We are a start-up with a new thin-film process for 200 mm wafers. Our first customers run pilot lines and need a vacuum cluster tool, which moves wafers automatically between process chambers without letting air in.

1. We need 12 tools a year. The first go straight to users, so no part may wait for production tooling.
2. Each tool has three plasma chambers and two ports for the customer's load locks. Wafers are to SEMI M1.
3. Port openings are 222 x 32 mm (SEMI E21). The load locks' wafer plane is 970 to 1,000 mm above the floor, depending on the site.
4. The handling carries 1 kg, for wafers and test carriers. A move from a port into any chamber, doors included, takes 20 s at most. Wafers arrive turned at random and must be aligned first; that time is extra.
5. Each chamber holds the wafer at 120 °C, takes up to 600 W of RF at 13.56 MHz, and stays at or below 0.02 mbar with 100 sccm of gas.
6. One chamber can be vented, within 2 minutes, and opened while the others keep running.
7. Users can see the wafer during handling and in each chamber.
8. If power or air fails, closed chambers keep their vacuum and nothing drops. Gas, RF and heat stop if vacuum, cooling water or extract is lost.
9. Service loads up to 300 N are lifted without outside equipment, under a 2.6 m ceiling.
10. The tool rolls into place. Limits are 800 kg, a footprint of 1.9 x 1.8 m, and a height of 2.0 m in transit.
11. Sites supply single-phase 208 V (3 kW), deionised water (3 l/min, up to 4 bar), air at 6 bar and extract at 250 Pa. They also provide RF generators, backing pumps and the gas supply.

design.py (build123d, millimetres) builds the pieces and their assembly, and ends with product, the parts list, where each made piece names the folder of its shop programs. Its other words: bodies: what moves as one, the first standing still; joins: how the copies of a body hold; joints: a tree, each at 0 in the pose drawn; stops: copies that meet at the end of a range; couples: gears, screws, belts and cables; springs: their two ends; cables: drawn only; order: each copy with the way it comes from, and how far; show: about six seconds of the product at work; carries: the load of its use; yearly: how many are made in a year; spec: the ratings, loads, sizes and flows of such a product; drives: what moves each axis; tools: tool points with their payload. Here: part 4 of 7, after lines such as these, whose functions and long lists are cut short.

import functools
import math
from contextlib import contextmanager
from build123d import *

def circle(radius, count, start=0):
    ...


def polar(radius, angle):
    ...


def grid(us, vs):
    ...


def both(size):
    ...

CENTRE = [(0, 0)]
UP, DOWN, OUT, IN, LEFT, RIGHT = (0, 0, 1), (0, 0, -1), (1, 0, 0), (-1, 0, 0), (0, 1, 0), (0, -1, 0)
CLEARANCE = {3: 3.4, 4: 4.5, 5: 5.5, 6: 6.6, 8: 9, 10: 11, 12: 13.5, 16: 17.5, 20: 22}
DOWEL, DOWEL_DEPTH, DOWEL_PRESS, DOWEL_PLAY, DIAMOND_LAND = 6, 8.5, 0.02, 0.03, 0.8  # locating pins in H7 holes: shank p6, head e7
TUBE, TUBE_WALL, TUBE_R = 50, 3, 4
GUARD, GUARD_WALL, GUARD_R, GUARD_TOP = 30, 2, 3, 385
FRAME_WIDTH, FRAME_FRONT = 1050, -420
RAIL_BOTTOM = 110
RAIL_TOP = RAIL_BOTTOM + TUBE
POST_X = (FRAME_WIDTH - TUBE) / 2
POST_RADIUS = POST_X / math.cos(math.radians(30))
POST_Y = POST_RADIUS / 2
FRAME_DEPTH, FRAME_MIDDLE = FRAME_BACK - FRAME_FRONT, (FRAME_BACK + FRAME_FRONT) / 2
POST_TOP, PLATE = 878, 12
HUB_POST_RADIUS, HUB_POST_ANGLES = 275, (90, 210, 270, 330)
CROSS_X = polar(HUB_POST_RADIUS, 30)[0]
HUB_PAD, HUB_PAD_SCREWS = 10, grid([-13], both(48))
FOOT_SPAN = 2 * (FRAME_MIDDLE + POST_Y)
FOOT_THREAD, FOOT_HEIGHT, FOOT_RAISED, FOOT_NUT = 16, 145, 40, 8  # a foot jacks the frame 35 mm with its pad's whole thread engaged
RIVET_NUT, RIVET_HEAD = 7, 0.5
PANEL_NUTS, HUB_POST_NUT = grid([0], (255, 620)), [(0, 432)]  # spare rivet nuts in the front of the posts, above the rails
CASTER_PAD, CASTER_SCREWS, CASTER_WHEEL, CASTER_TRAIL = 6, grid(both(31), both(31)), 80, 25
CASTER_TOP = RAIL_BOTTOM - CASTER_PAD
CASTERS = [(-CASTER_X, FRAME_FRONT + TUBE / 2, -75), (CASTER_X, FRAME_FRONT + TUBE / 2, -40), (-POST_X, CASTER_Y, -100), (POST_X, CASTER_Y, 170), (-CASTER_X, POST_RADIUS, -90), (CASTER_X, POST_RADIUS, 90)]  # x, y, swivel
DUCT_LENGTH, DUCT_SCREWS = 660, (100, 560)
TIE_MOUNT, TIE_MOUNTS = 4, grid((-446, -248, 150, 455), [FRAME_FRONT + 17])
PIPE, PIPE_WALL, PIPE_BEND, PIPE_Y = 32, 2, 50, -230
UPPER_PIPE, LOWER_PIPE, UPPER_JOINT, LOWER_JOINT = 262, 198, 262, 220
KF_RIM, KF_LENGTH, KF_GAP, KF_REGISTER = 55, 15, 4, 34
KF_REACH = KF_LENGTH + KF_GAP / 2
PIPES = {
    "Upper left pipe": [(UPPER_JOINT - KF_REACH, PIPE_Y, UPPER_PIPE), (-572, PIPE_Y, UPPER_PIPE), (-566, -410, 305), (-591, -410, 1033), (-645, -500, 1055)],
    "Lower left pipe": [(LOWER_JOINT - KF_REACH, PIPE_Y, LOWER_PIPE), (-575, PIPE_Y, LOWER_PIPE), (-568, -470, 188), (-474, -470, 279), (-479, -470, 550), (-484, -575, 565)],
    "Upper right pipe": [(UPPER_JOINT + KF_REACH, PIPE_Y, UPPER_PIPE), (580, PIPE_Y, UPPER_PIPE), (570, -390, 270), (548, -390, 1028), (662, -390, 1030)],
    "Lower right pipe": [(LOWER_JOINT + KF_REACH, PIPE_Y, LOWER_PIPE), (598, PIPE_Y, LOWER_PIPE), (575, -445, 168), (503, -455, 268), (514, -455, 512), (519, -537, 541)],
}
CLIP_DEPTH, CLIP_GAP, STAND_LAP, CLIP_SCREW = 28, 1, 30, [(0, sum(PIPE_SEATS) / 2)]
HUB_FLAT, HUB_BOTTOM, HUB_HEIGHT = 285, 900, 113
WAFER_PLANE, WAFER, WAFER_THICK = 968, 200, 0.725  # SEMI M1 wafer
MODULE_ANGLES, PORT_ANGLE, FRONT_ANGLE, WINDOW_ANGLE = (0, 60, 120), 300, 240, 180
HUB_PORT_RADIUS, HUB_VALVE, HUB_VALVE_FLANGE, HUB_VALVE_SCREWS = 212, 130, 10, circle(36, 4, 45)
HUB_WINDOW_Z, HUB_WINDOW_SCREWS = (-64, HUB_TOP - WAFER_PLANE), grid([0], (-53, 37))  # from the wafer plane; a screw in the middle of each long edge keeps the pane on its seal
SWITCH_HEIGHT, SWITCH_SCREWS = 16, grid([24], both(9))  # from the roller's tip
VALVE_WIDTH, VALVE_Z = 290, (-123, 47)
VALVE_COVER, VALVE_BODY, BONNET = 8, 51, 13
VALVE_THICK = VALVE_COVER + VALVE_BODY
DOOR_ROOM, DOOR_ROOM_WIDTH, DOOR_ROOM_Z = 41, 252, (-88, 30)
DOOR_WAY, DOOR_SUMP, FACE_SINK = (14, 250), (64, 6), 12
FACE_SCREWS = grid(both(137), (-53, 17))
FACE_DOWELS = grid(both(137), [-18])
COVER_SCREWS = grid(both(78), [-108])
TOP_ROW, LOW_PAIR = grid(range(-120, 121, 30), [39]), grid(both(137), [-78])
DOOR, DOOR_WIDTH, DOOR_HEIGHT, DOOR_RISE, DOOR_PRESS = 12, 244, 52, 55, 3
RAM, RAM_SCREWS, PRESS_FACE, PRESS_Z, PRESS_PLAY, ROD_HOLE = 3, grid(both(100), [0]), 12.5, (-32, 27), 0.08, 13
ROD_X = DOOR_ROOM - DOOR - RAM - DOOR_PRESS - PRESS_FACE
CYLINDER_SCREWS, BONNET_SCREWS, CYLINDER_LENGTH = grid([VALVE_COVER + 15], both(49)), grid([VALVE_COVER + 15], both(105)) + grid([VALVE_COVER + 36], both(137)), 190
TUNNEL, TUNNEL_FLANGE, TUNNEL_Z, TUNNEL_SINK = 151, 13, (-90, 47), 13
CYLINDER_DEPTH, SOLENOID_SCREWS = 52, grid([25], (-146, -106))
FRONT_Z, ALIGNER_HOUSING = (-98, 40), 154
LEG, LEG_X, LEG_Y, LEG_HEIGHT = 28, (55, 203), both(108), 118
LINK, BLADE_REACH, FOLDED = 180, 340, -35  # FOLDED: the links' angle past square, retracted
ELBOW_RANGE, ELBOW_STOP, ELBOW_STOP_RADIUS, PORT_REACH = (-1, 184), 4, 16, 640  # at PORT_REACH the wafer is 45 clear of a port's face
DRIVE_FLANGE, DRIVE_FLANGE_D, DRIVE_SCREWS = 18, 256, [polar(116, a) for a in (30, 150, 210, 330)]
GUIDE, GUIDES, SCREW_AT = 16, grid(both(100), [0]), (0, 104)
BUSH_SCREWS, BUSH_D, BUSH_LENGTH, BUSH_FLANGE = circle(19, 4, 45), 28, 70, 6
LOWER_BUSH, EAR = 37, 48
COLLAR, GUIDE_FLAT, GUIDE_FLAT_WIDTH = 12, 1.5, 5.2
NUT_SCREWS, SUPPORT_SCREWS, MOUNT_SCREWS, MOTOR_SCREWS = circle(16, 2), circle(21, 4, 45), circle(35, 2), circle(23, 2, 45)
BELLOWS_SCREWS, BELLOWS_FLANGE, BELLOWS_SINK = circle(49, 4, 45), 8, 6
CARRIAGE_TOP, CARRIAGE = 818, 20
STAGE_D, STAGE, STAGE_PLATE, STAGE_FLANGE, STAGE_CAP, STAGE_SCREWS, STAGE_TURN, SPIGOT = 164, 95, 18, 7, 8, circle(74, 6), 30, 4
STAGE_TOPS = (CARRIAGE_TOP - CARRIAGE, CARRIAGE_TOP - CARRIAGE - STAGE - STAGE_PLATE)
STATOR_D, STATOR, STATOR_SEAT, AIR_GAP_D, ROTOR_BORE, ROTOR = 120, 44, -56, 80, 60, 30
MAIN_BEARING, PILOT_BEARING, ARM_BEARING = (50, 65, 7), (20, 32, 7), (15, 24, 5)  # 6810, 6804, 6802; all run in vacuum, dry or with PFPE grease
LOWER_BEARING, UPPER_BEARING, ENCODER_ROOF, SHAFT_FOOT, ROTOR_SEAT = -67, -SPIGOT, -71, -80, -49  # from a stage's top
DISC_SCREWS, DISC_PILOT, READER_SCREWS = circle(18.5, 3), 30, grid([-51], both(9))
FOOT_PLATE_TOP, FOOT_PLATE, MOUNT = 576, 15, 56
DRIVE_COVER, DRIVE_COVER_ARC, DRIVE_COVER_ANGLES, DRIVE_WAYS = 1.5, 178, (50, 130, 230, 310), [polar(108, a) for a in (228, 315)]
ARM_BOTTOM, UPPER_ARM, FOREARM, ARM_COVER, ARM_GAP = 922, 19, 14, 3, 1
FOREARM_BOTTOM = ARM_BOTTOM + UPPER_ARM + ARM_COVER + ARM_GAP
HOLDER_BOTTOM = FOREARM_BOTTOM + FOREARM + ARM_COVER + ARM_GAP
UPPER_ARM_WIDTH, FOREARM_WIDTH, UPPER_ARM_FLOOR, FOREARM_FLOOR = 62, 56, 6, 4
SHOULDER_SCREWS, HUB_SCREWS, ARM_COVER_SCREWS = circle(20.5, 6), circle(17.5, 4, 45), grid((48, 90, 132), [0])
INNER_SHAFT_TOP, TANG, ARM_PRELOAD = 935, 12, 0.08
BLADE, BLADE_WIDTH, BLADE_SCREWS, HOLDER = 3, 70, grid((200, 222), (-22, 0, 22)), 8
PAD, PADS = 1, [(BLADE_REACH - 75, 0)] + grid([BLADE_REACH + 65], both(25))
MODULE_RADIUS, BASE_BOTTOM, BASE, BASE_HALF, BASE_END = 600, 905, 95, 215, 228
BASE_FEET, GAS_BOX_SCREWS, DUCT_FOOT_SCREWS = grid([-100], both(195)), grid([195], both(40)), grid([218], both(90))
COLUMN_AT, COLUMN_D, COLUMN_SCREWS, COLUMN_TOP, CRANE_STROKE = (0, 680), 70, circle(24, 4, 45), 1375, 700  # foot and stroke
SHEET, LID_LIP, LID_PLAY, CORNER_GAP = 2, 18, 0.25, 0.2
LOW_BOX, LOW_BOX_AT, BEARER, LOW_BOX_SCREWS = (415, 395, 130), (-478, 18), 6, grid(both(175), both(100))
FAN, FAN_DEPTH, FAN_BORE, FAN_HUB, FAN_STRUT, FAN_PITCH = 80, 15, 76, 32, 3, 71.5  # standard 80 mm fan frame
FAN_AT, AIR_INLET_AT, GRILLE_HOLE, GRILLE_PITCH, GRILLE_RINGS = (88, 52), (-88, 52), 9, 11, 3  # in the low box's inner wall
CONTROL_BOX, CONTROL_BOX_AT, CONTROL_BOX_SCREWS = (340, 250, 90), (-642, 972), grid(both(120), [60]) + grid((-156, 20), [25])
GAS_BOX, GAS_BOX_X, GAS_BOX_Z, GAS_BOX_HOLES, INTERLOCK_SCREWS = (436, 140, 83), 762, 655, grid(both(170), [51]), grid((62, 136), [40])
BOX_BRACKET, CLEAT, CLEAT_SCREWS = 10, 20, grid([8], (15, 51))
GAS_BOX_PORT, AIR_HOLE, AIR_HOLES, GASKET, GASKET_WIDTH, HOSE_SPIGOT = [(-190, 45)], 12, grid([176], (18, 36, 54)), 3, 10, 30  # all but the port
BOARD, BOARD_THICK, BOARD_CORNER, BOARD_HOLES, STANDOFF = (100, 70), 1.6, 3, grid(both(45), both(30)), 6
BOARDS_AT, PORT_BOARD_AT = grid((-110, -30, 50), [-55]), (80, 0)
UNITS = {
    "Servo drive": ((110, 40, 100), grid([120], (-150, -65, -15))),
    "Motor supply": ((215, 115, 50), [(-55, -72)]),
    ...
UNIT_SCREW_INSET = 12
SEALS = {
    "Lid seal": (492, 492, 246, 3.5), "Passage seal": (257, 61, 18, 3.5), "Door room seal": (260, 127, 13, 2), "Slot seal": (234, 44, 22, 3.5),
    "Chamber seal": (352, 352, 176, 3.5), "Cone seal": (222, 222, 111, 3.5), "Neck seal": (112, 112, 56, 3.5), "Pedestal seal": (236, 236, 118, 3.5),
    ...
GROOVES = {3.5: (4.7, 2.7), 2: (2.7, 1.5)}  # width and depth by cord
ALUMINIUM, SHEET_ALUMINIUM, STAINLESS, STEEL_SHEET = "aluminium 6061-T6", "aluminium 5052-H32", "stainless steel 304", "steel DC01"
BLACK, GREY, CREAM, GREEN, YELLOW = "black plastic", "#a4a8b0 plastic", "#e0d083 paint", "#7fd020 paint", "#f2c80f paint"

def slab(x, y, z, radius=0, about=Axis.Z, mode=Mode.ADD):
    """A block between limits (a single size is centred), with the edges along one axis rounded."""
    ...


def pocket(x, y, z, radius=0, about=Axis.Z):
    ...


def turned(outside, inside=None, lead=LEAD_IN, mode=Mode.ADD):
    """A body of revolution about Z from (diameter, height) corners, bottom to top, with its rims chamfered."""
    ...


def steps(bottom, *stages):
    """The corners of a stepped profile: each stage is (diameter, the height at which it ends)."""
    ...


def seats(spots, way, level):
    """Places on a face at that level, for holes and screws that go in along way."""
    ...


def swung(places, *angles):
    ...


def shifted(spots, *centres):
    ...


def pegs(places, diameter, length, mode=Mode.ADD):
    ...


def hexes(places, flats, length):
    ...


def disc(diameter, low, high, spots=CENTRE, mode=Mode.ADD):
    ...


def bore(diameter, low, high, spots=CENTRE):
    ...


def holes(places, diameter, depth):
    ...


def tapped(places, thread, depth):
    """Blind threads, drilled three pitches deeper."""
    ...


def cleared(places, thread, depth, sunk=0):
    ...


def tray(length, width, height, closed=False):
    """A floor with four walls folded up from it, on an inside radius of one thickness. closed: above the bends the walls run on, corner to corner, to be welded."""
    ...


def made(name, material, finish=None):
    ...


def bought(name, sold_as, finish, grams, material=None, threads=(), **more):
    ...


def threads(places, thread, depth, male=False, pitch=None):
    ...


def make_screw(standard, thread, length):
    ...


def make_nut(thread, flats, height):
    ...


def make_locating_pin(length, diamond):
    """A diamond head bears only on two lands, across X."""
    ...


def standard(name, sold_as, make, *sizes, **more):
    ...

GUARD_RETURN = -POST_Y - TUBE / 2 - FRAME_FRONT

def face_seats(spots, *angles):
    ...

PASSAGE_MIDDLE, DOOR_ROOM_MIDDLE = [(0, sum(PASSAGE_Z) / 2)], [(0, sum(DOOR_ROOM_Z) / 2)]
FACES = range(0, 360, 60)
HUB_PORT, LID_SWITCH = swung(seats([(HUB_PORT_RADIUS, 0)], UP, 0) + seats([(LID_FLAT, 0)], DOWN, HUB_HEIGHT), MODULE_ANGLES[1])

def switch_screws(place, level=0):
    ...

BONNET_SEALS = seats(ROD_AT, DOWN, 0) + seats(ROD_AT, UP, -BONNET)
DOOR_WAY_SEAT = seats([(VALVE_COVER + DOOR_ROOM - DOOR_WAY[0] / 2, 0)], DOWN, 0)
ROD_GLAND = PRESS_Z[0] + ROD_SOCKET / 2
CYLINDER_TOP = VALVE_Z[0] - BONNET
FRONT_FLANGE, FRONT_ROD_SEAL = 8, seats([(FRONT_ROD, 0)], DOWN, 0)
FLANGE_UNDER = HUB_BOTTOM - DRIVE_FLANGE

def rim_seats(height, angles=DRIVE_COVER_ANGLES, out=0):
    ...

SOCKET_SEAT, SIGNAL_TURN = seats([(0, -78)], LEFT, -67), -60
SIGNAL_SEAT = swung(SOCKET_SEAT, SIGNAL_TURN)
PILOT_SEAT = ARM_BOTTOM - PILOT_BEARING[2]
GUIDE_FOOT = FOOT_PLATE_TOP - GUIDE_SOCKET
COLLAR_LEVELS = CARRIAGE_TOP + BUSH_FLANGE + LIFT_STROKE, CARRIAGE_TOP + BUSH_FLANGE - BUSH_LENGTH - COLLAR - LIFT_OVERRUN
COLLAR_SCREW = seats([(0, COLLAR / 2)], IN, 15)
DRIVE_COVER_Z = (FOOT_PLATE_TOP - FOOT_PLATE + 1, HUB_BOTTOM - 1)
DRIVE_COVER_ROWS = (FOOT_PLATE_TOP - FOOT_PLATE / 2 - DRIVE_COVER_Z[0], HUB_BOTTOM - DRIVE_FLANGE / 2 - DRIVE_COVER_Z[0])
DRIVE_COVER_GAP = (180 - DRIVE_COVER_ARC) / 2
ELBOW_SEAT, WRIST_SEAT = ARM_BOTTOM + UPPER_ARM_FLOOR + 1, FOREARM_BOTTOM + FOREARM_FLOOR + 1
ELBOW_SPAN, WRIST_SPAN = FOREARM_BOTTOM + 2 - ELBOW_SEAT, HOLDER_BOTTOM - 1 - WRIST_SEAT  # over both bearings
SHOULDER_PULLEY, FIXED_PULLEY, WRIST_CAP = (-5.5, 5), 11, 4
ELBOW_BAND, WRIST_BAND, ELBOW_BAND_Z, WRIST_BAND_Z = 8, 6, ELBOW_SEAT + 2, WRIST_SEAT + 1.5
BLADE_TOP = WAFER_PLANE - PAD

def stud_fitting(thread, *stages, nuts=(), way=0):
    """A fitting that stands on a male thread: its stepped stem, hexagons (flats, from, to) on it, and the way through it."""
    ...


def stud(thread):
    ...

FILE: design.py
# ======== Boxes and electrics

LID_GAP, LID_SCREW_INSET, CLINCH_HOLE, GLAND, GLAND_Z = 2, 80, 5.4, 25, 40


def lid_screws(size, out=0):
    length, width, height = size
    return swung(seats(grid(both(length / 2 - LID_SCREW_INSET), [height + LID_GAP + SHEET - 12]), RIGHT, width / 2 + out), 0, 180)


def unit_screws(name):
    return grid(both(UNITS[name][0][0] / 2 - UNIT_SCREW_INSET), [0])


def box(size, units, closed=False):
    tray(*size, closed)
    holes(lid_screws(size), CLINCH_HOLE, SHEET)
    bore(CLEARANCE[4], 0, SHEET, [spot for name in units for spot in shifted(unit_screws(name), *UNITS[name][1])])


def box_lid(size):
    """Drawn on its back, lip up."""
    length, width = (side + 2 * (SHEET + LID_PLAY) for side in size[:2])
    tray(length, width, LID_LIP + 2)
    cleared(swung(seats(grid(both(size[0] / 2 - LID_SCREW_INSET), [12]), RIGHT, width / 2), 0, 180), 4, SHEET)


LOW_BOX_UNITS = ("Servo drive", "Motor supply", "Control supply", "Actuator supply", "Fuse block", "Crane limiter", "Safety relay", "Contactor", "Module contactor")
CONTROL_BOX_UNITS, GAS_BOX_UNITS = ("Controller", "Valve manifold", "Dump valve"), ("Flow controller", "Gas valve")
LOW_BOX_WAYS = seats(grid((-170, -130, -90, 20, 160), [GLAND_Z + 50]), RIGHT, LOW_BOX[1] / 2)
CONTROL_BOX_WAYS = seats(grid((-100, -65, -30, 5, 60, 95), [GLAND_Z]), OUT, -CONTROL_BOX[0] / 2)
GAS_BOX_WAYS, INTERLOCK_WAY = seats(grid([0], [GLAND_Z]), OUT, -GAS_BOX[0] / 2), seats([(99, 40)], RIGHT, GAS_BOX[1] / 2)
INLET_SCREWS, INLET_WAY, BREAKER_AT, EARTH_AT = grid((-164, -116), [45]), [(-140, 45)], [(-188, 45)], [(-120, -160)]
HANDLE_SCREWS, REGULATOR_AT = seats(grid(both(50), [95]), IN, SHEET - LOW_BOX[0] / 2), [(125, -20)]
GAS_BOX_HANGERS, CLEAT_FACE = [(y, MODULE_RADIUS + x - GAS_BOX_X) for x, y in GAS_BOX_SCREWS], GAS_BOX[0] / 2 - SHEET - CLEAT
BOARD_POSTS = [(x + v, y + u) for x, y in BOARDS_AT for u, v in BOARD_HOLES]
LATCHES, STOP_BUTTON_AT = grid((125, -80), [0]), [(35, 0)]
GAS_BOX_WALLS = {"left": (RIGHT, GAS_BOX[1] / 2), "right": (LEFT, -GAS_BOX[1] / 2)}  # the wall of each box that looks to the rear: the way into it, and its level
PLUG_SEAT, LOW_BOX_HOLES = seats(GAS_BOX_PORT, LEFT, -GAS_BOX[1] / 2), grid((105, 126), [32])
FAN_SCREWS = grid(both(FAN_PITCH / 2), both(FAN_PITCH / 2))
FAN_SEATS = seats(shifted(FAN_SCREWS, FAN_AT), IN, LOW_BOX[0] / 2)
GRILLE = CENTRE + [spot for ring in range(1, GRILLE_RINGS + 1) for spot in circle(ring * GRILLE_PITCH, 6 * ring)]


@bought("RF lug", "ring lug M5, silver-plated", "silver", 3)
@bought("Earth lug", "ring lug M5 for the earth wire, with toothed lock washer", "brass", 3)
def make_earth_lug():
    with BuildPart() as lug:
        slab((-20, 5), 10, (0, 1.5), 4)
        pegs(seats([(0, 3)], OUT, -20), 5, 9)
        bore(5.3, 0, 1.5)
    return lug.part


@made("Power box", SHEET_ALUMINIUM, "aluminium")
def make_power_box():
    with BuildPart() as case:
        box(LOW_BOX, LOW_BOX_UNITS)
        bore(CLEARANCE[6], 0, SHEET, LOW_BOX_SCREWS)
        bore(CLEARANCE[5], 0, SHEET, EARTH_AT)
        holes(LOW_BOX_WAYS, GLAND + 0.5, SHEET)
        front = -LOW_BOX[1] / 2
        cleared(seats(INLET_SCREWS, LEFT, front) + HANDLE_SCREWS, 4, SHEET)
        holes(seats(INLET_WAY, LEFT, front), 18, SHEET)
        holes(seats(BREAKER_AT, LEFT, front), 12.5, SHEET)
        cleared(seats(LOW_BOX_HOLES, LEFT, front), 5, SHEET)
        holes(seats(shifted(GRILLE, FAN_AT, AIR_INLET_AT), IN, LOW_BOX[0] / 2), GRILLE_HOLE, SHEET)  # air comes in between the servo drives and leaves through the fan
        cleared(FAN_SEATS, 4, SHEET)
    return case.part


@bought("Fan", "axial fan 80 x 80 x 15, 24 V 2 W, 50 m3/h, 35 Pa, with M4 inserts", BLACK, 65, threads=threads(seats(FAN_SCREWS, UP, 0), 4, FAN_DEPTH))
def make_fan():
    with BuildPart() as fan:
        slab(FAN, FAN, (0, FAN_DEPTH), 4)
        bore(FAN_BORE, 0, FAN_DEPTH)
        disc(FAN_HUB, 0, FAN_DEPTH)
        slab(FAN, FAN_STRUT, (0, FAN_STRUT))
        slab(FAN_STRUT, FAN, (0, FAN_STRUT))
        bore(4, 0, FAN_DEPTH, FAN_SCREWS)
    return fan.part


@made("Power box lid", SHEET_ALUMINIUM, "aluminium")
def make_power_box_lid():
    with BuildPart() as lid:
        box_lid(LOW_BOX)
    return lid.part


@made("Control box", STEEL_SHEET, "#dedacb paint")
def make_control_box():
    with BuildPart() as case:
        box(CONTROL_BOX, CONTROL_BOX_UNITS)
        bore(CLEARANCE[3], 0, SHEET, BOARD_POSTS)
        bore(CLEARANCE[8], 0, SHEET, REGULATOR_AT)
        cleared(seats(CONTROL_BOX_SCREWS, RIGHT, CONTROL_BOX[1] / 2), 6, SHEET)
        holes(CONTROL_BOX_WAYS, GLAND + 0.5, SHEET)
    return case.part


@made("Control box door", STEEL_SHEET, "#dedacb paint")
def make_control_box_door():
    with BuildPart() as lid:
        box_lid(CONTROL_BOX)
        bore(22, 0, SHEET, LATCHES + STOP_BUTTON_AT)
    return lid.part


def cleat_seats(side, face=CLEAT_FACE):
    spots = shifted(CLEAT_SCREWS, (face, 0))
    return seats(spots, RIGHT, side) + seats(spots, LEFT, -side)


@made("Box cleat", ALUMINIUM)
def make_box_cleat():  # hangs a gas box by its side walls
    with BuildPart() as cleat:
        slab((0, CLEAT), GAS_BOX[1] - 2 * SHEET, (6, 62))
        cleared(seats(GAS_BOX_HANGERS, OUT, 0), 6, CLEAT)
        tapped(cleat_seats(GAS_BOX[1] / 2 - SHEET, 0), 5, 10)
    return cleat.part


# Each gas box has welded corners and a gasket under its lid. Air comes in only at three holes near its top, sweeps the fittings and leaves at the bottom for the extract duct.
# 250 Pa of suction in the duct draws 10 m3/h through a box, 33 changes a minute, and holds it 100 Pa under the room. With less than 50 Pa its switch shuts off the gas.
def gas_box(rear_wall):
    box(GAS_BOX, GAS_BOX_UNITS, closed=True)
    holes(GAS_BOX_WAYS + seats(GAS_BOX_PORT, *rear_wall), GLAND + 0.5, SHEET)
    holes(seats(AIR_HOLES, *rear_wall), AIR_HOLE, SHEET)
    cleared(seats(INTERLOCK_SCREWS, RIGHT, GAS_BOX[1] / 2), 4, SHEET)
    holes(INTERLOCK_WAY, 8, SHEET)


@made("Gas box", STEEL_SHEET, CREAM)
def make_gas_box():
    with BuildPart() as case:
        gas_box(GAS_BOX_WALLS["left"])
        bore(CLEARANCE[5], 0, SHEET, GAS_BOX_HOLES)
        holes(PLUG_SEAT, 20, SHEET)
    return case.part


@made("Hung gas box", STEEL_SHEET, CREAM)
def make_hung_gas_box():
    with BuildPart() as case:
        gas_box(GAS_BOX_WALLS["right"])
        cleared(seats(GAS_BOX_HANGERS, OUT, GAS_BOX[0] / 2 - SHEET), 6, SHEET)
        cleared(cleat_seats(GAS_BOX[1] / 2), 5, SHEET)
    return case.part


@bought("Lid gasket", "self-adhesive closed-cell EPDM foam strip 10 x 3", "black rubber", 5, "foam")
def make_lid_gasket():
    length, width = (side - 1 for side in GAS_BOX[:2])
    with BuildPart() as gasket:
        slab(length, width, (0, GASKET))
        pocket(length - 2 * GASKET_WIDTH, width - 2 * GASKET_WIDTH, (0, GASKET))
    return gasket.part


@bought("Extract spigot", "polypropylene hose spigot M25 x 1.5 for 25 mm hose, with sealing washer", GREY, 12, "PP", threads=threads(seats(CENTRE, DOWN, 0), GLAND, 10, True, 1.5))
def make_extract_spigot():
    with BuildPart() as spigot:
        turned(steps(-10, (GLAND, HOSE_SPIGOT - 6), (GLAND + 1.5, HOSE_SPIGOT)))
        hexes(seats(CENTRE, UP, 0), 30, 5)
        bore(20, -10, HOSE_SPIGOT)
    return spigot.part


@bought("Box plug", "snap-in blanking plug for a 20 mm hole", BLACK, 2, "nylon")
def make_box_plug():
    with BuildPart() as plug:
        turned([(19, -SHEET - 4), (21, -SHEET), (19.8, -SHEET), (19.8, 0), (25, 0), (24, 2)], steps(-SHEET - 4, (17.5, 0), (0, 2)), lead=0)
    return plug.part


@made("Gas box lid", STEEL_SHEET, CREAM)
def make_gas_box_lid():
    with BuildPart() as lid:
        box_lid(GAS_BOX)
    return lid.part


def make_unit(name):
    length, width, height = UNITS[name][0]
    with BuildPart() as unit:
        slab(length, width, (0, height), 2)
        pocket((length / 2 - 16, length / 2), width, (height - 14, height))
        holes(seats(unit_screws(name), UP, 0), 4, 8)
    return unit.part


for unit_name, sold, colour, weight in (
        ("Servo drive", "servo drive 48 V, 8 A, 20 A peak, with safe stop 1, braking resistor, winding short at power off and brake output", BLACK, 450),
        ("Motor supply", "power supply 208 V to 48 V 12.5 A, fused", "aluminium", 1300), ("Control supply", "power supply 208 V to 24 V 10 A, fused", "aluminium", 750),
        ("Safety relay", "configurable two-channel safety relay 24 V, 20 inputs, 8 instant or delayed outputs", "#e8c818 plastic", 280), ("Contactor", "contactor 25 A, coil 24 V", GREY, 380),
        ("Module contactor", "miniature contactor 9 A, four poles, with mirror contact, coil 24 V", GREY, 200),
        ("Controller", "industrial controller 24 V with CAN", GREY, 500), ("Valve manifold", "pneumatic valve manifold, 16 valves 24 V", "#3060a8 plastic", 650),
        ("Actuator supply", "slim power supply 208 V to 24 V 14.6 A, fused", "aluminium", 680), ("Fuse block", "fuse block, 13 ways, for 5 x 20 fuses", GREY, 120),
        ("Crane limiter", "DC motor controller 24 V 8 A with adjustable overload cut-out", BLACK, 110),
        ("Dump valve", "soft-start and dump valve 3/2, 24 V, exhausting when off", BLACK, 260), ("Gas valve", "gas shut-off valve 1/4 inch, 24 V, normally closed", "stainless steel", 280),
        ("Flow controller", "mass flow controller 200 sccm 24 V", "stainless steel", 750)):
    bought(unit_name, sold, colour, weight, threads=threads(seats(unit_screws(unit_name), UP, 0), 4, 8))(functools.partial(make_unit, unit_name))


@made("Valve board", "FR4", "green")
def make_valve_board():
    with BuildPart() as board:
        slab(*BOARD, (0, BOARD_THICK), BOARD_CORNER)
        bore(3.2, 0, BOARD_THICK, BOARD_HOLES)
    return board.part


STANDOFF_TOP = seats(CENTRE, DOWN, STANDOFF)


@bought("Standoff", "hexagon spacer M3 x 6, male and female", "brass", 1, threads=threads(seats(CENTRE, DOWN, 0), 3, 5, True) + threads(STANDOFF_TOP, 3, 5.5))
def make_standoff():
    with BuildPart() as spacer:
        hexes(STANDOFF_TOP, 5, STANDOFF)
        disc(3, -5, 0)
        holes(STANDOFF_TOP, 3, 5.5)
    return spacer.part


@bought("Cable gland", "cable gland M25 x 1.5 with multi-hole insert", BLACK, 14, threads=threads(seats(CENTRE, DOWN, 0), GLAND, 8, True, 1.5))
def make_cable_gland():
    with BuildPart() as gland:
        turned(steps(-8, (GLAND, 0), (28, 16)))
        hexes(seats(CENTRE, UP, 0), 30, 5)
        bore(20, -8, 16)
    return gland.part


standard("Gland nut", "lock nut M25 x 1.5", make_nut, GLAND, 30, 5, finish=BLACK, grams=3, threads=threads(seats(CENTRE, UP, 0), GLAND, 5, pitch=1.5))


@bought("Clinch nut", "CLINCH M4", "zinc steel", 0.6)
def make_clinch_nut():
    with BuildPart() as nut:
        turned(steps(-0.9, (CLINCH_HOLE, 0), (7.9, 2)), steps(-0.9, (4, 2)), lead=0)
    return nut.part


INLET_BACK = seats(INLET_SCREWS, RIGHT, 0)


@bought("Mains inlet", "mains inlet with filter and fuses, 250 V 16 A", "#dedacb paint", 420, threads=threads(INLET_BACK, 4, 8))
def make_mains_inlet():
    with BuildPart() as inlet:
        slab((-174, -106), (-66, 0), (4, 84), 3, Axis.Y)
        holes(INLET_BACK, 4, 8)
    return inlet.part


@bought("Breaker", "toggle circuit breaker 16 A, two poles", "nickel", 20, threads=stud(12))
def make_breaker():
    return stud_fitting(12, (12, 8), (4, 30), nuts=[(14, 0, 3)])


HANDLE_FEET = seats(grid(both(50), [0]), UP, 0)


@bought("Handle", "bow handle 100, M4", "stainless steel", 60, threads=threads(HANDLE_FEET, 4, 8))
def make_handle():
    with BuildPart() as handle:
        with BuildLine() as bow:
            FilletPolyline((-50, 0, 0), (-50, 0, 34), (50, 0, 34), (50, 0, 0), radius=9)
        with BuildSketch(Plane((-50, 0, 0))):
            Circle(4)
        sweep(path=bow.line)
        holes(HANDLE_FEET, 4, 8)
    return handle.part


@bought("Air regulator", "air pressure regulator with gauge, M8 stud", BLACK, 180, threads=threads(seats(CENTRE, DOWN, 0), 8, 12, True))
def make_air_regulator():
    with BuildPart() as regulator:
        turned(steps(-12, (8, 0), (24, 20)))
        pegs(seats([(0, 34)], LEFT, -24), 42, 48)
        holes(seats([(0, 34)], LEFT, -24), 32, 2)  # the gauge's dial, inside its bezel
    return regulator.part


INTERLOCK_BACK = seats(INTERLOCK_SCREWS, LEFT, 0)


@bought("Gas interlock", "differential pressure switch 24 V for a gas box, closes at 50 Pa of suction", BLACK, 160, threads=threads(INTERLOCK_BACK, 4, 8))
def make_gas_interlock():
    with BuildPart() as switch:
        slab((50, 148), (0, 30), (18, 62), 3, Axis.Y)
        holes(INTERLOCK_BACK, 4, 8)
    return switch.part


METER_PORTS = seats(grid((13, 39), [0]), UP, -30)


@bought("Flow meter", "cooling water flow switch 24 V with two hose nipples", "#27385c paint", 210)
def make_flow_meter():
    with BuildPart() as meter:
        slab((0, 52), 44, (-14, 46), 3, Axis.X)
        cleared(seats(CENTRE, IN, 52), 5, 52, 38)
        pegs(METER_PORTS, 10, 16)
        holes(METER_PORTS, 6, 16)
    return meter.part


def panel_knob(diameter, height):
    with BuildPart() as knob:
        turned(steps(-SHEET - 24, (20, -SHEET - 3), (23, -SHEET), (21.8, 0), (28, 4), (diameter, height)))
    return knob.part


@bought("Door latch", "quarter-turn latch for a 22 mm hole, snap-in", BLACK, 35)
def make_door_latch():
    return panel_knob(26, 14)


@bought("Stop button", "emergency stop button 22 mm, snap-in, two break contacts", "#5a1014 plastic", 60)
def make_stop_button():
    return panel_knob(42, 20)


# ======== Putting it together: each copy's place and body, the joins, and the order

PLACES, BODIES, JOINS, ORDER = {}, {"frame": []}, [], []
STEP_LISTS = [ORDER]
WORLD = Location()


def heading(frame, way):
    return [round(k, 6) for k in (Location((0, 0, 0), frame.orientation) * Pos(*way)).position]


def lay(name, *places, body="frame"):
    """Enters copies of a piece, and gives their names."""
    known = PLACES.setdefault(name, [])
    names = [f"{name}-{len(known) + k + 1}" for k in range(len(places))]
    known.extend(places)
    BODIES.setdefault(body, []).extend(names)
    return names


def step(names, way=UP, travel=60, frame=WORLD, path=None, in_place=None):
    if in_place:
        how = {"in_place": in_place}
    elif path:
        how = {"path": [heading(frame, move) for move in path]}
    else:
        how = {"from": heading(frame, way), "travel": travel}
    STEP_LISTS[-1].append({"put": names, **(how if STEP_LISTS[-1] else {})})
    return names


def put(name, frame, *places, way=UP, travel=60, body="frame", **how):
    """Copies at places in a frame; they come from way, as seen in that frame."""
    return step(lay(name, *[frame * place for place in places or [WORLD]], body=body), way, travel, frame, **how)


def unit(frame, *parts, way=UP, travel=60, **how):
    """The parts of one bought unit, each (name, body), put in together."""
    return step([lay(name, frame, body=body)[0] for name, body in parts], way, travel, frame, **how)


def still(*names):
    return [(name, "frame") for name in names]


@contextmanager
def group(name, way=UP, travel=60, frame=WORLD, **how):
    STEP_LISTS.append([])
    yield
    built = STEP_LISTS.pop()
    STEP_LISTS[-1].append({"group": name, "steps": built})
    step([f"@{name}"], way, travel, frame, **how)


def join(these, those, how):
    JOINS.extend([a, b, how] for a in these for b in those)


def fit(name, frame, places, travel=30, body="frame", beside=None):
    """Copies that go straight into their seats; those that come the same way make one step. beside: the move in the frame that brings them over their seats."""
    ways, names = {}, []
    for place in places:
        ways.setdefault(tuple(heading(frame * place, UP)), []).append(frame * place)
    for way, together in ways.items():
        names += step(lay(name, *together, body=body), way, travel, path=beside and [tuple(Vector(way) * travel), heading(frame, beside)])
    return names


# Screws of the robot, the doors, the pin lifts and the crane are set with thread lock, of a vacuum grade inside the chambers.
SCREW_KINDS = {"ISO4762": "Cap screw", "ISO7380": "Button screw", "ISO10642": "Countersunk screw", "ISO4026": "Set screw"}


def screws(thread, length, frame, places, body="frame", kind="ISO4762", beside=None, sunk=0):
    name = f"{SCREW_KINDS[kind]} M{thread}x{length}"
    standard(name, f"{kind} M{thread}x{length}", make_screw, kind, thread, length, finish="stainless steel")
    return fit(name, frame, places, length + sunk + 2, body, beside)


def sunk_screws(thread, length, frame, places, body):
    return screws(thread, length, frame, places, body, "ISO10642")


def dowels(host, frame, places, length=16):
    """Two pins, pressed into the host's face, locate what comes onto it. The second is a diamond pin, so the holes' distance may be 0.1 off."""
    towards = (places[1].inverse() * places[0]).position
    for shape, place, turn in zip(("Round", "Diamond"), places, (0, math.degrees(math.atan2(towards.Y, towards.X)))):
        name = f"{shape} pin {DOWEL}x{length}"
        standard(name, f"{shape.lower()} locating pin {DOWEL} x {length}, hardened stainless steel", make_locating_pin, length, shape == "Diamond", finish="stainless steel")
        join(fit(name, frame, [place * at(0, 0, -DOWEL_DEPTH, turn)], 12), [f"{host}-{len(PLACES[host])}"], "press")


def rivet_nuts(tube, frame, places):
    """places: on the face that bears on their heads."""
    join(fit("Rivet nut", frame, [place * Pos(0, 0, -RIVET_HEAD) for place in places], 14), tube, "crimp")


def seal(name, frame, places, body="frame"):
    cord = SEALS[name][3]
    return fit(name, frame, [place * Pos(0, 0, cord / 2 - GROOVES[cord][1]) for place in places], 6, body)


def bearing(name, place, inner, outer, way=UP, travel=40):
    return unit(place, (f"{name} inner ring", inner), (f"{name} outer ring", outer), way=way, travel=travel)


def at(x=0, y=0, z=0, turn=0):
    return Pos(x, y, z) * Rot(0, 0, turn)


def spots_at(spots, z):
    return [at(x, y, z) for x, y in spots]


def cover_switch(frame, place):
    put("Cover switch", frame * place, travel=20)
    screws(4, 25, frame, switch_screws(place, SWITCH_HEIGHT))


FLIPPED, ALONG_X = Rot(180, 0, 0), Rot(0, 90, 0)

# ---- The welded frame
RAIL_Z, GUARD_Z, GUARD_X, GUARD_Y = RAIL_BOTTOM + TUBE / 2, GUARD_TOP - GUARD / 2, (FRAME_WIDTH - GUARD) / 2, FRAME_FRONT + GUARD / 2
front_rail = put("Long rail", at(0, FRAME_FRONT + TUBE / 2, RAIL_Z))
side_rails = put("Side rail", WORLD, at(-POST_X, FRAME_MIDDLE, RAIL_Z, -90), at(POST_X, FRAME_MIDDLE, RAIL_Z, 90))
back_rail = put("Long rail", at(0, POST_RADIUS, RAIL_Z, 180))
cross_rails = put("Cross rail", WORLD, *[at(x, FRAME_MIDDLE, RAIL_Z, 90) for x in both(CROSS_X)])
tie_rails = put("Tie rail", WORLD, *[at(0, y, RAIL_Z) for y in both(HUB_POST_RADIUS)])
join(front_rail + back_rail, side_rails + cross_rails, "weld")  # TIG throughout
join(tie_rails, cross_rails, "weld")

FEET = [(-POST_X, -POST_Y, 0, side_rails[0]), (POST_X, -POST_Y, FOOT_RAISED, side_rails[1]), (0, -HUB_POST_RADIUS, FOOT_RAISED, tie_rails[0]),
        (-POST_X, FOOT_SPAN - POST_Y, FOOT_RAISED, side_rails[0]), (POST_X, FOOT_SPAN - POST_Y, FOOT_RAISED, side_rails[1]), (0, HUB_POST_RADIUS, FOOT_RAISED, tie_rails[1])]
for x, y, _, rail in FEET:
    join(put("Foot pad", at(x, y, RAIL_BOTTOM - PLATE, 90 * bool(x)), way=DOWN), [rail], "weld")
for (x, y, _), rail in zip(CASTERS, front_rail * 2 + side_rails + back_rail * 2):
    join(put("Caster pad", at(x, y, CASTER_TOP), way=DOWN), [rail], "weld")
join(put("Column pad", at(*COLUMN_AT, RAIL_BOTTOM - PLATE), way=DOWN), back_rail, "weld")
for _, y in LOW_BOX_SCREWS[:2]:
    join(put("Box bearer", at(LOW_BOX_AT[0], LOW_BOX_AT[1] + y, RAIL_TOP)), side_rails[:1] + cross_rails[:1], "weld")
STAND_INSET = (TUBE + PLATE) / 2
PIPE_STANDS = [(STAND_INSET - POST_X, side_rails[0]), (-STAND_INSET - CROSS_X, cross_rails[0]), (POST_X - STAND_INSET, side_rails[1])]
pipe_stands = put("Pipe stand", WORLD, *[at(x, PIPE_Y, RAIL_TOP) for x, _ in PIPE_STANDS])
JOINS.extend([stand, rail, "weld"] for stand, (_, rail) in zip(pipe_stands, PIPE_STANDS))

POST_RAILS = {30: side_rails[1], 90: back_rail[0], 150: side_rails[0], 210: side_rails[0], 330: side_rails[1]}
posts = {}
for angle, rail in POST_RAILS.items():
    posts[angle] = put("Front post" if angle > 180 else "Module post", at(*polar(POST_RADIUS, angle), RAIL_TOP, 90 * (angle < 150)))
    join(posts[angle], [rail], "weld")
    join(put("Crane plate" if angle == 90 else "Post plate", at(*polar(POST_RADIUS, angle), POST_TOP, angle)), posts[angle], "weld")
HUB_POST_TURNS = {90: 270, 210: 0, 270: 90, 330: 180}  # the duct's holes look toward the middle
hub_posts = {}
for angle, rail in zip(HUB_POST_ANGLES, (tie_rails[1], cross_rails[0], tie_rails[0], cross_rails[1])):
    hub_posts[angle] = put("Hub post", at(*polar(HUB_POST_RADIUS, angle), RAIL_TOP, HUB_POST_TURNS[angle]))
    join(hub_posts[angle], [rail], "weld")
    join(put("Hub pad", at(*polar(HUB_POST_RADIUS, angle), HUB_BOTTOM - HUB_PAD, angle)), hub_posts[angle], "weld")
uprights = put("Guard upright", WORLD, *[at(x, GUARD_Y, (RAIL_TOP + GUARD_TOP - GUARD) / 2) * ALONG_X for x in (-GUARD_X, 0, GUARD_X)])
guard_rail = put("Guard rail", at(0, GUARD_Y, GUARD_Z))
join(uprights, front_rail + guard_rail, "weld")
for side, angle in ((-1, 210), (1, 330)):
    place = at(side * GUARD_X, FRAME_FRONT + GUARD_RETURN / 2, GUARD_Z, 90) * (FLIPPED if side < 0 else WORLD)
    join(step(lay("Guard return", place)), guard_rail + posts[angle], "weld")
BRACKET_Y = POST_Y + TUBE / 2
join(put("Box bracket", WORLD, Pos(0, BRACKET_Y + BOX_BRACKET, 0) * Plane.XZ.location, way=LEFT), posts[150], "weld")

for number, (x, y, raised, _) in enumerate(FEET, 1):
    with group(f"foot {number}", DOWN, 100):
        unit(at(x, y, raised), *still("Levelling foot", "Foot rubber"))
        put("Foot nut", at(x, y, RAIL_BOTTOM - PLATE - FOOT_NUT), travel=70)
for x, y, swivel in CASTERS:
    fork = at(x, y, CASTER_TOP, swivel)
    step(lay("Caster plate", at(x, y, CASTER_TOP)) + lay("Caster fork", fork) + lay("Caster wheel", fork * Pos(CASTER_TRAIL, 0, CASTER_WHEEL / 2 - CASTER_TOP) * Rot(90, 0, 0)), DOWN)
    for spot in CASTER_SCREWS:
        screws(6, 10, at(x, y, CASTER_TOP), seats([spot], UP, -4), beside=(*(2 * k for k in spot), 0))
join(put("Tie mount", WORLD, *spots_at(TIE_MOUNTS, RAIL_TOP)), front_rail, "glue")
for angle in (210, 330):
    hub_post = at(*polar(HUB_POST_RADIUS, angle), RAIL_TOP, HUB_POST_TURNS[angle]) * Pos(TUBE / 2 + RIVET_HEAD, 0, 0)
    rivet_nuts(hub_posts[angle], hub_post, seats(grid([0], DUCT_SCREWS), IN, 0))
    put("Cable duct", hub_post, way=OUT)
    screws(5, 12, hub_post, seats(grid([0], DUCT_SCREWS), IN, 2), kind="ISO7380")
    rivet_nuts(posts[angle], at(*polar(POST_RADIUS, angle), RAIL_TOP), seats(PANEL_NUTS, LEFT, -TUBE / 2 - RIVET_HEAD))
rivet_nuts(hub_posts[330], at(*polar(HUB_POST_RADIUS, 330), RAIL_TOP), seats(HUB_POST_NUT, LEFT, -TUBE / 2 - RIVET_HEAD))

# ---- Pumping lines
def lay_pipe(name):
    """A pipe with a flange welded to each end, slid into its stands; gives the pipe, the flanges, and the place of the far flange."""
    corners = PIPES[name]
    outward = math.copysign(1, corners[1][0])
    ends = [Plane(end, x_dir=(Vector(end) - Vector(before)).cross(Vector(UP)), z_dir=Vector(end) - Vector(before)).location for end, before in (corners[:2], corners[:-3:-1])]
    with group(name.lower(), path=[(outward * 80, 0, 0), (0, 30, 0), (outward * 900, 0, 0)]):
        tube = put(name, Pos(*corners[0]))
        flanges = [put("Weld flange", end)[0] for end in ends]
        join(flanges, tube, "weld")  # orbital
    return tube, flanges, ends[1]


def flange_clamp(frame, flanges):
    join(put("Clamp jaw", frame, way=IN, travel=32) + put("Clamp latch", frame, way=OUT, travel=32), flanges, "clamp")


left_pipes, right_pipes = [], []
for line, x, z in (("Lower", LOWER_JOINT, LOWER_PIPE), ("Upper", UPPER_JOINT, UPPER_PIPE)):
    left_pipe, left_flanges, _ = lay_pipe(f"{line} left pipe")
    put("Centring ring", WORLD, at(x - KF_GAP / 2, PIPE_Y, z) * ALONG_X, way=OUT)
    right_pipe, right_flanges, mouth = lay_pipe(f"{line} right pipe")
    flange_clamp(at(x, PIPE_Y, z) * ALONG_X * Rot(0, 0, -95), [left_flanges[0], right_flanges[0]])
    flange_clamp(mouth * at(z=KF_REACH, turn=110), right_flanges[1:])
    left_pipes += left_pipe
    right_pipes += right_pipe
for x, _ in PIPE_STANDS:
    join(put("Pipe clip", at(x, PIPE_Y, RAIL_TOP), way=LEFT, travel=25), left_pipes if x < 0 else right_pipes, "clamp")
    screws(6, 40, at(x, PIPE_Y, RAIL_TOP), seats(CLIP_SCREW, RIGHT, CLIP_DEPTH))

# ---- The robot's drive, built aside and screwed under the hub
LIFT, SHOULDER, INNER, FORE, HAND, SCREW = "lift carriage", "upper arm", "inner shaft", "forearm", "hand", "lift screw"


def motor_stage(stage, shaft_at, shaft, body):
    housing = put("Motor housing", stage, body=LIFT)
    fit("Hermetic socket", stage, SOCKET_SEAT, body=LIFT)
    fit("Signal socket", stage, SIGNAL_SEAT, body=LIFT)
    put("Encoder head", stage, at(z=ENCODER_ROOF), way=DOWN, body=LIFT)
    screws(4, 14, stage, seats(READER_SCREWS, UP, ENCODER_ROOF - 8), LIFT)
    bearing("Main bearing", stage * at(z=LOWER_BEARING), body, LIFT, travel=80)
    join(put("Stator", stage, at(z=STATOR_SEAT), travel=70, body=LIFT), housing, "glue")
    with group(f"{shaft.lower()} with rotor", travel=100):
        spindle = put(shaft, shaft_at, body=body)
        join(put("Rotor", stage, at(z=ROTOR_SEAT), travel=360, body=body), spindle, "glue")
        bearing("Main bearing", stage * at(z=UPPER_BEARING), body, LIFT, travel=320)
    put("Encoder disc", shaft_at, at(z=SHAFT_FOOT), way=DOWN, body=body)
    screws(3, 6, shaft_at, seats(DISC_SCREWS, UP, SHAFT_FOOT - 2), body)
    seal("Stage seal", stage, seats(CENTRE, DOWN, 0) + seats(CENTRE, UP, -STAGE), LIFT)
    put("Preload spring", stage, at(z=UPPER_BEARING + MAIN_BEARING[2]), travel=320, body=LIFT)


HUB, UPPER_AT = at(z=HUB_BOTTOM), Rot(0, 0, PORT_ANGLE + 90 - FOLDED)
STAGES = at(z=STAGE_TOPS[0]), at(z=STAGE_TOPS[1], turn=STAGE_TURN)
STAGE_SEATS = seats(STAGE_SCREWS, UP, -STAGE - STAGE_CAP)
with group("hub with drive", travel=650):
    with group("robot drive"):
        motor_stage(STAGES[0], STAGES[0] * UPPER_AT, "Outer shaft", SHOULDER)
        put("Carriage", STAGES[0], travel=180, body=LIFT)
        put("Stage plate", at(z=STAGE_TOPS[1]), way=DOWN, body=LIFT)
        screws(5, 110, STAGES[0], STAGE_SEATS, LIFT)
        with group("elbow stage", DOWN, 320):
            motor_stage(STAGES[1], at(z=STAGE_TOPS[1]) * UPPER_AT, "Inner shaft", INNER)
        join(bearing("Pilot bearing", at(z=PILOT_SEAT), INNER, SHOULDER)[:1], ["Inner shaft-1"], "press")  # with the anvil under the shaft's foot
        put("Stage cap", STAGES[1], at(z=-STAGE), way=DOWN, body=LIFT)
        screws(5, 110, STAGES[1], STAGE_SEATS, LIFT)
        carriage, screw_foot = at(z=CARRIAGE_TOP), at(*SCREW_AT, FOOT_PLATE_TOP)
        put("Guide bushing", carriage, *spots_at(GUIDES, 0), travel=90, body=LIFT)
        screws(4, 14, carriage, seats(shifted(BUSH_SCREWS, *GUIDES), DOWN, BUSH_FLANGE), LIFT)
        step(lay("Ball screw", screw_foot, body=SCREW) + lay("Ball nut", at(*SCREW_AT, CARRIAGE_TOP), body=LIFT), UP, 340)
        screws(4, 16, carriage, seats(shifted(NUT_SCREWS, SCREW_AT), DOWN, 8), LIFT)
        seal("Bellows seal", carriage, seats(CENTRE, DOWN, 0), LIFT)
        step(lay("Bellows flange", carriage, body=LIFT) + lay("Bellows", carriage * at(z=BELLOWS_FLANGE)) + lay("Bellows top flange", at(z=FLANGE_UNDER - BELLOWS_FLANGE)), UP, 170)
        screws(5, 16, carriage, seats(BELLOWS_SCREWS, DOWN, BELLOWS_FLANGE), LIFT)
        upper, lower = ([at(x, y, height, 90) for x, y in GUIDES] for height in COLLAR_LEVELS)
        put("Stop collar", WORLD, *lower, way=RIGHT, travel=100)
        put("Guide shaft", WORLD, *spots_at(GUIDES, GUIDE_FOOT), travel=300)
        put("Stop collar", WORLD, *upper, travel=220)
        screws(5, 8, WORLD, [collar * COLLAR_SCREW[0] * Pos(0, 0, GUIDE / 2 - GUIDE_FLAT + 8 - 15) for collar in upper + lower], kind="ISO4026")
        join(put("Lower bushing", WORLD, *spots_at(GUIDES, STAGE_TOPS[1] + STAGE_PLATE - LOWER_BUSH), way=DOWN, travel=150, body=LIFT), ["Stage plate-1"], "glue")  # retaining compound, which sets in line with the guides
        with group("drive flange", travel=70):
            put("Drive flange", HUB)
            seal("Bellows seal", HUB, seats(CENTRE, UP, -DRIVE_FLANGE))
            seal("Drive seal", HUB, seats(CENTRE, DOWN, 0))
        screws(5, 20, HUB, seats(BELLOWS_SCREWS, DOWN, -BELLOWS_SINK))
        screws(8, 20, HUB, seats(GUIDES, DOWN, -8.5))
        put("Foot plate", at(z=FOOT_PLATE_TOP), way=DOWN, travel=70)
        screws(8, 25, at(z=FOOT_PLATE_TOP), seats(GUIDES, UP, -FOOT_PLATE))
        join(fit("Drive grommet", at(z=FOOT_PLATE_TOP), seats(DRIVE_WAYS, DOWN, 0), 20), ["Foot plate-1"], "snap")
        _, sleeve = unit(screw_foot, ("Support housing", "frame"), ("Support sleeve", SCREW), way=DOWN)
        screws(4, 14, screw_foot, seats(SUPPORT_SCREWS, UP, -FOOT_PLATE - 7))
        coupling = put("Coupling", screw_foot, at(z=-61), way=DOWN, body=SCREW)
        mount = screw_foot * at(z=-FOOT_PLATE)
        put("Motor mount", mount, way=DOWN, travel=70)
        screws(5, 20, mount, seats(MOUNT_SCREWS, UP, -8))
        unit(mount * at(z=-MOUNT), ("Lift motor", "frame"), ("Lift motor shaft", SCREW), way=DOWN)
        screws(4, 12, mount, seats(MOTOR_SCREWS, UP, -MOUNT - 5))
        join([sleeve], ["Ball screw-1"], "press")  # the unit's lock nut draws its inner rings against the screw's shoulder
        join(coupling, ["Ball screw-1", "Lift motor shaft-1"], "clamp")
    put("Hub", HUB)
    screws(6, 30, HUB, seats(DRIVE_SCREWS, UP, -DRIVE_FLANGE))
    for turn, way in ((0, LEFT), (180, RIGHT)):
        step(lay("Drive cover", at(z=DRIVE_COVER_Z[0], turn=turn + DRIVE_COVER_GAP)), way, 150)
    for height in DRIVE_COVER_ROWS:
        screws(4, 10, at(z=DRIVE_COVER_Z[0]), rim_seats(height, out=DRIVE_COVER), kind="ISO7380")
for angle in HUB_POST_ANGLES:
    for spot in HUB_PAD_SCREWS:
        screws(8, 25, HUB * Rot(0, 0, angle) * at(HUB_POST_RADIUS), seats([spot], UP, -HUB_PAD), beside=(100, spot[1], 0))
hub_port = HUB * HUB_PORT
with group("hub valve", DOWN):
    hub_valve = put("Hub valve", hub_port)
    seal("Pump port seal", hub_port, seats(CENTRE, UP, 0))
screws(6, 20, hub_port, seats(HUB_VALVE_SCREWS, DOWN, HUB_VALVE_FLANGE))
put("Large centring ring", hub_port, at(z=HUB_VALVE))
flange_clamp(hub_port * at(z=HUB_VALVE + KF_GAP / 2, turn=-90), hub_valve + put("Large hose flange", hub_port, at(z=HUB_VALVE + KF_GAP) * FLIPPED))

# ---- The arm, retracted, with its blade toward the right port
FORE_AT = UPPER_AT * at(LINK, turn=2 * FOLDED - 180)
HAND_AT = FORE_AT * at(LINK, turn=90 - FOLDED)


def joint_hub(name, frame, seat, span, inner, outer):
    """A pulley with a bearing in each end and a spacer between them, slid onto its post."""
    with group(f"{name.lower()} hub", travel=40):
        put(f"{name} pulley", frame, at(z=seat), body=outer)
        bearing("Arm bearing", frame * at(z=seat), inner, outer, DOWN)
        put(f"{name} spacer", frame, at(z=seat + ARM_BEARING[2]), body=inner)
        bearing("Arm bearing", frame * at(z=seat + span - ARM_BEARING[2]), inner, outer)


with group("upper arm link", travel=110):
    put("Upper arm", UPPER_AT, at(z=ARM_BOTTOM), body=SHOULDER)
    put("Elbow post", UPPER_AT, at(LINK, 0, ARM_BOTTOM), way=DOWN, body=SHOULDER)
    join(put("Elbow stop", UPPER_AT, at(LINK - ELBOW_STOP_RADIUS, 0, ARM_BOTTOM), body=SHOULDER), ["Upper arm-1"], "press")
sunk_screws(4, 14, UPPER_AT, seats(SHOULDER_SCREWS, DOWN, ARM_BOTTOM + UPPER_ARM_FLOOR), SHOULDER)
put("Shoulder pulley", UPPER_AT, at(z=INNER_SHAFT_TOP), body=INNER)
sunk_screws(5, 16, WORLD, seats(CENTRE, DOWN, INNER_SHAFT_TOP + SHOULDER_PULLEY[1]), INNER)
joint_hub("Elbow", FORE_AT, ELBOW_SEAT, ELBOW_SPAN, SHOULDER, FORE)
put("Elbow band", UPPER_AT, at(z=ELBOW_BAND_Z), body=SHOULDER)
put("Upper arm cover", UPPER_AT, at(z=ARM_BOTTOM + UPPER_ARM), body=SHOULDER)
sunk_screws(3, 8, UPPER_AT, seats(ARM_COVER_SCREWS, DOWN, ARM_BOTTOM + UPPER_ARM + ARM_COVER), SHOULDER)
with group("forearm link", travel=90):
    put("Forearm", FORE_AT, at(z=FOREARM_BOTTOM), body=FORE)
    put("Wrist post", FORE_AT, at(LINK, 0, FOREARM_BOTTOM), way=DOWN, body=FORE)
sunk_screws(3, 10, FORE_AT, seats(HUB_SCREWS, DOWN, FOREARM_BOTTOM + FOREARM_FLOOR), FORE)
put("Fixed pulley", FORE_AT, at(z=ELBOW_SEAT + ELBOW_SPAN, turn=180), body=SHOULDER)
sunk_screws(5, 16, UPPER_AT, seats([(LINK, 0)], DOWN, ELBOW_SEAT + ELBOW_SPAN + FIXED_PULLEY), SHOULDER)
joint_hub("Wrist", HAND_AT, WRIST_SEAT, WRIST_SPAN, FORE, HAND)
put("Wrist cap", HAND_AT, at(z=WRIST_SEAT + WRIST_SPAN), body=FORE)
sunk_screws(5, 12, HAND_AT, seats(CENTRE, DOWN, WRIST_SEAT + WRIST_SPAN + WRIST_CAP), FORE)
put("Wrist band", FORE_AT, at(z=WRIST_BAND_Z), body=FORE)
put("Forearm cover", FORE_AT, at(z=FOREARM_BOTTOM + FOREARM), body=FORE)
sunk_screws(3, 8, FORE_AT, seats(ARM_COVER_SCREWS, DOWN, FOREARM_BOTTOM + FOREARM + ARM_COVER), FORE)
with group("end effector"):
    put("Blade holder", HAND_AT, at(z=HOLDER_BOTTOM), body=HAND)
    blade = put("Blade", HAND_AT, at(z=BLADE_TOP), way=DOWN, body=HAND)
    sunk_screws(3, 6, HAND_AT, seats(BLADE_SCREWS, UP, BLADE_TOP - BLADE), HAND)
    pads = fit("Wafer pad", HAND_AT, seats(PADS, DOWN, BLADE_TOP), 8, HAND)
    join(pads, blade, "snap")
sunk_screws(3, 12, HAND_AT, seats(HUB_SCREWS, DOWN, HOLDER_BOTTOM + HOLDER), HAND)
join(put("Wafer", HAND_AT, at(BLADE_REACH, 0, WAFER_PLANE), body=HAND), pads, "rests")

# ---- Slit valves and ports
DOORS = {"right": MODULE_ANGLES[0], "rear": MODULE_ANGLES[1], "left": MODULE_ANGLES[2], "port": PORT_ANGLE, "front": FRONT_ANGLE}
DRIVES, JOINTS, STOPS = [], [], []


def hub_face(angle):
    return Rot(0, 0, angle) * Pos(HUB_FLAT, 0, WAFER_PLANE)


def slide(name, on, moves, frame, way, span, between, **more):
    JOINTS.append({"name": name, "type": "slide", "on": on, "moves": moves, "at": list(frame.position), "axis": heading(frame, way), "range": list(span), **more})
    STOPS.extend({"joint": name, "at": end, "between": pair} for end, pair in zip(span, between))


def drive(joint, by, rated, peak, speed, **more):
    DRIVES.append({"joint": joint, "by": by, "rated": rated, "peak": peak, "speed": speed, **more})


def hang_door(label, body_at, case):
    """The door with its sealing cylinder, laid into the valve body from the hub's side."""
    carrier, door = f"{label} door carrier", f"{label} door"
    with group(door, IN, 60, body_at):
        plate = put("Door", body_at, at(DOOR_ROOM), body=door)
        join(seal("Slot seal", body_at, seats(CENTRE, IN, DOOR_ROOM), door), plate, "glue")  # the seal is vulcanised to the door
        pair = unit(body_at * at(ROD_X), ("Seal cylinder", carrier), ("Seal ram", door), way=IN)
        screws(4, 8, body_at, seats(RAM_SCREWS, OUT, DOOR_ROOM - DOOR - RAM), door, sunk=DOOR_ROOM - DOOR - RAM)
    slide(f"{label} seal", carrier, door, body_at * at(ROD_X), OUT, (-DOOR_PRESS, 0), [pair, plate + case])
    drive(f"{label} seal", pair, 2200, 2200, 10)
    seal("Door room seal", body_at, seats(DOOR_ROOM_MIDDLE, OUT, 0))


def door_lifter(label, body_at, names, place, travel):
    """The lifting cylinder with the O-ring on its rod's tip, screwed up into the sealing cylinder."""
    carrier = f"{label} door carrier"
    with group(f"{label} door cylinder", DOWN, travel):
        pair = step(lay(names[0], place) + lay(names[1], body_at * at(ROD_X), body=carrier))
        put("Rod tip seal", body_at, at(ROD_X, 0, ROD_GLAND), body=carrier, travel=20)
        if label == "front":
            seal("Stem seal", place, FRONT_ROD_SEAL)
    return pair


def door_drive(label, body_at, pair):
    slide(f"{label} door", "frame", f"{label} door carrier", body_at * at(ROD_X, 0, -100), UP, (-DOOR_RISE, 0), [pair, pair], after={f"{label} seal": -DOOR_PRESS})
    drive(f"{label} door", pair, 390, 390, 40)


seal("Passage seal", HUB, face_seats(PASSAGE_MIDDLE, *FACES))
for label in ("right", "rear", "left", "port"):
    face = hub_face(DOORS[label])
    body_at = face * at(VALVE_COVER)
    dowels("Hub", face, seats(FACE_DOWELS, IN, 0), 24)
    with group(f"{label} slit valve", OUT, 40, face):
        hang_door(label, body_at, put("Valve body", body_at))
        put("Valve cover", face, way=IN)
        screws(6, 20, face, seats(COVER_SCREWS, OUT, 0))
        with group(f"{label} bonnet", DOWN):
            put("Bonnet", face, at(z=VALVE_Z[0]))
            seal("Stem seal", face * at(z=VALVE_Z[0]), BONNET_SEALS)
            seal("Door way seal", face * at(z=VALVE_Z[0]), DOOR_WAY_SEAT)
        screws(6, 20, face, seats(BONNET_SCREWS, UP, CYLINDER_TOP + 6))
        cylinder_at = face * at(z=CYLINDER_TOP)
        cylinder, rod = door_lifter(label, body_at, ("Door cylinder", "Door rod"), cylinder_at, 140)
        screws(6, 35, cylinder_at, seats(CYLINDER_SCREWS, UP, -10))
        put("Door solenoid", cylinder_at, way=RIGHT)
        screws(4, 40, cylinder_at, seats(SOLENOID_SCREWS, LEFT, -72))
    screws(6, 60, body_at, seats(FACE_SCREWS, IN, VALVE_BODY - FACE_SINK))
    dowels("Valve body", body_at, seats(FACE_DOWELS, IN, VALVE_BODY))
    door_drive(label, body_at, [cylinder, rod])

tunnel_at = hub_face(PORT_ANGLE) * at(VALVE_THICK)
with group("right port", OUT, 60, tunnel_at):
    put("Port tunnel", tunnel_at)
    seal("Slot seal", tunnel_at, seats(CENTRE, OUT, 0))
screws(6, 25, tunnel_at, seats(TOP_ROW, IN, TUNNEL_FLANGE), beside=(0, 0, 60))
screws(6, 150, tunnel_at, seats(LOW_PAIR, IN, TUNNEL - TUNNEL_SINK))

put("Hub window", hub_face(WINDOW_ANGLE), way=OUT)
fit("Window washer", hub_face(WINDOW_ANGLE), seats(FACE_SCREWS + HUB_WINDOW_SCREWS, IN, 15))
screws(6, 25, hub_face(WINDOW_ANGLE), seats(FACE_SCREWS + HUB_WINDOW_SCREWS, IN, 16.6))


def mount_board(frame, spots, level, place):
    fit("Standoff", frame, seats(spots, DOWN, level))
    put("Valve board", frame, *place)
    screws(3, 6, frame, seats(spots, DOWN, level + STANDOFF + BOARD_THICK))


front = hub_face(FRONT_ANGLE)
under, cradle = front * at(z=FRONT_Z[0]), front * at(z=FRONT_Z[0] - LEG_HEIGHT)
dowels("Hub", front, seats(FACE_DOWELS, IN, 0))
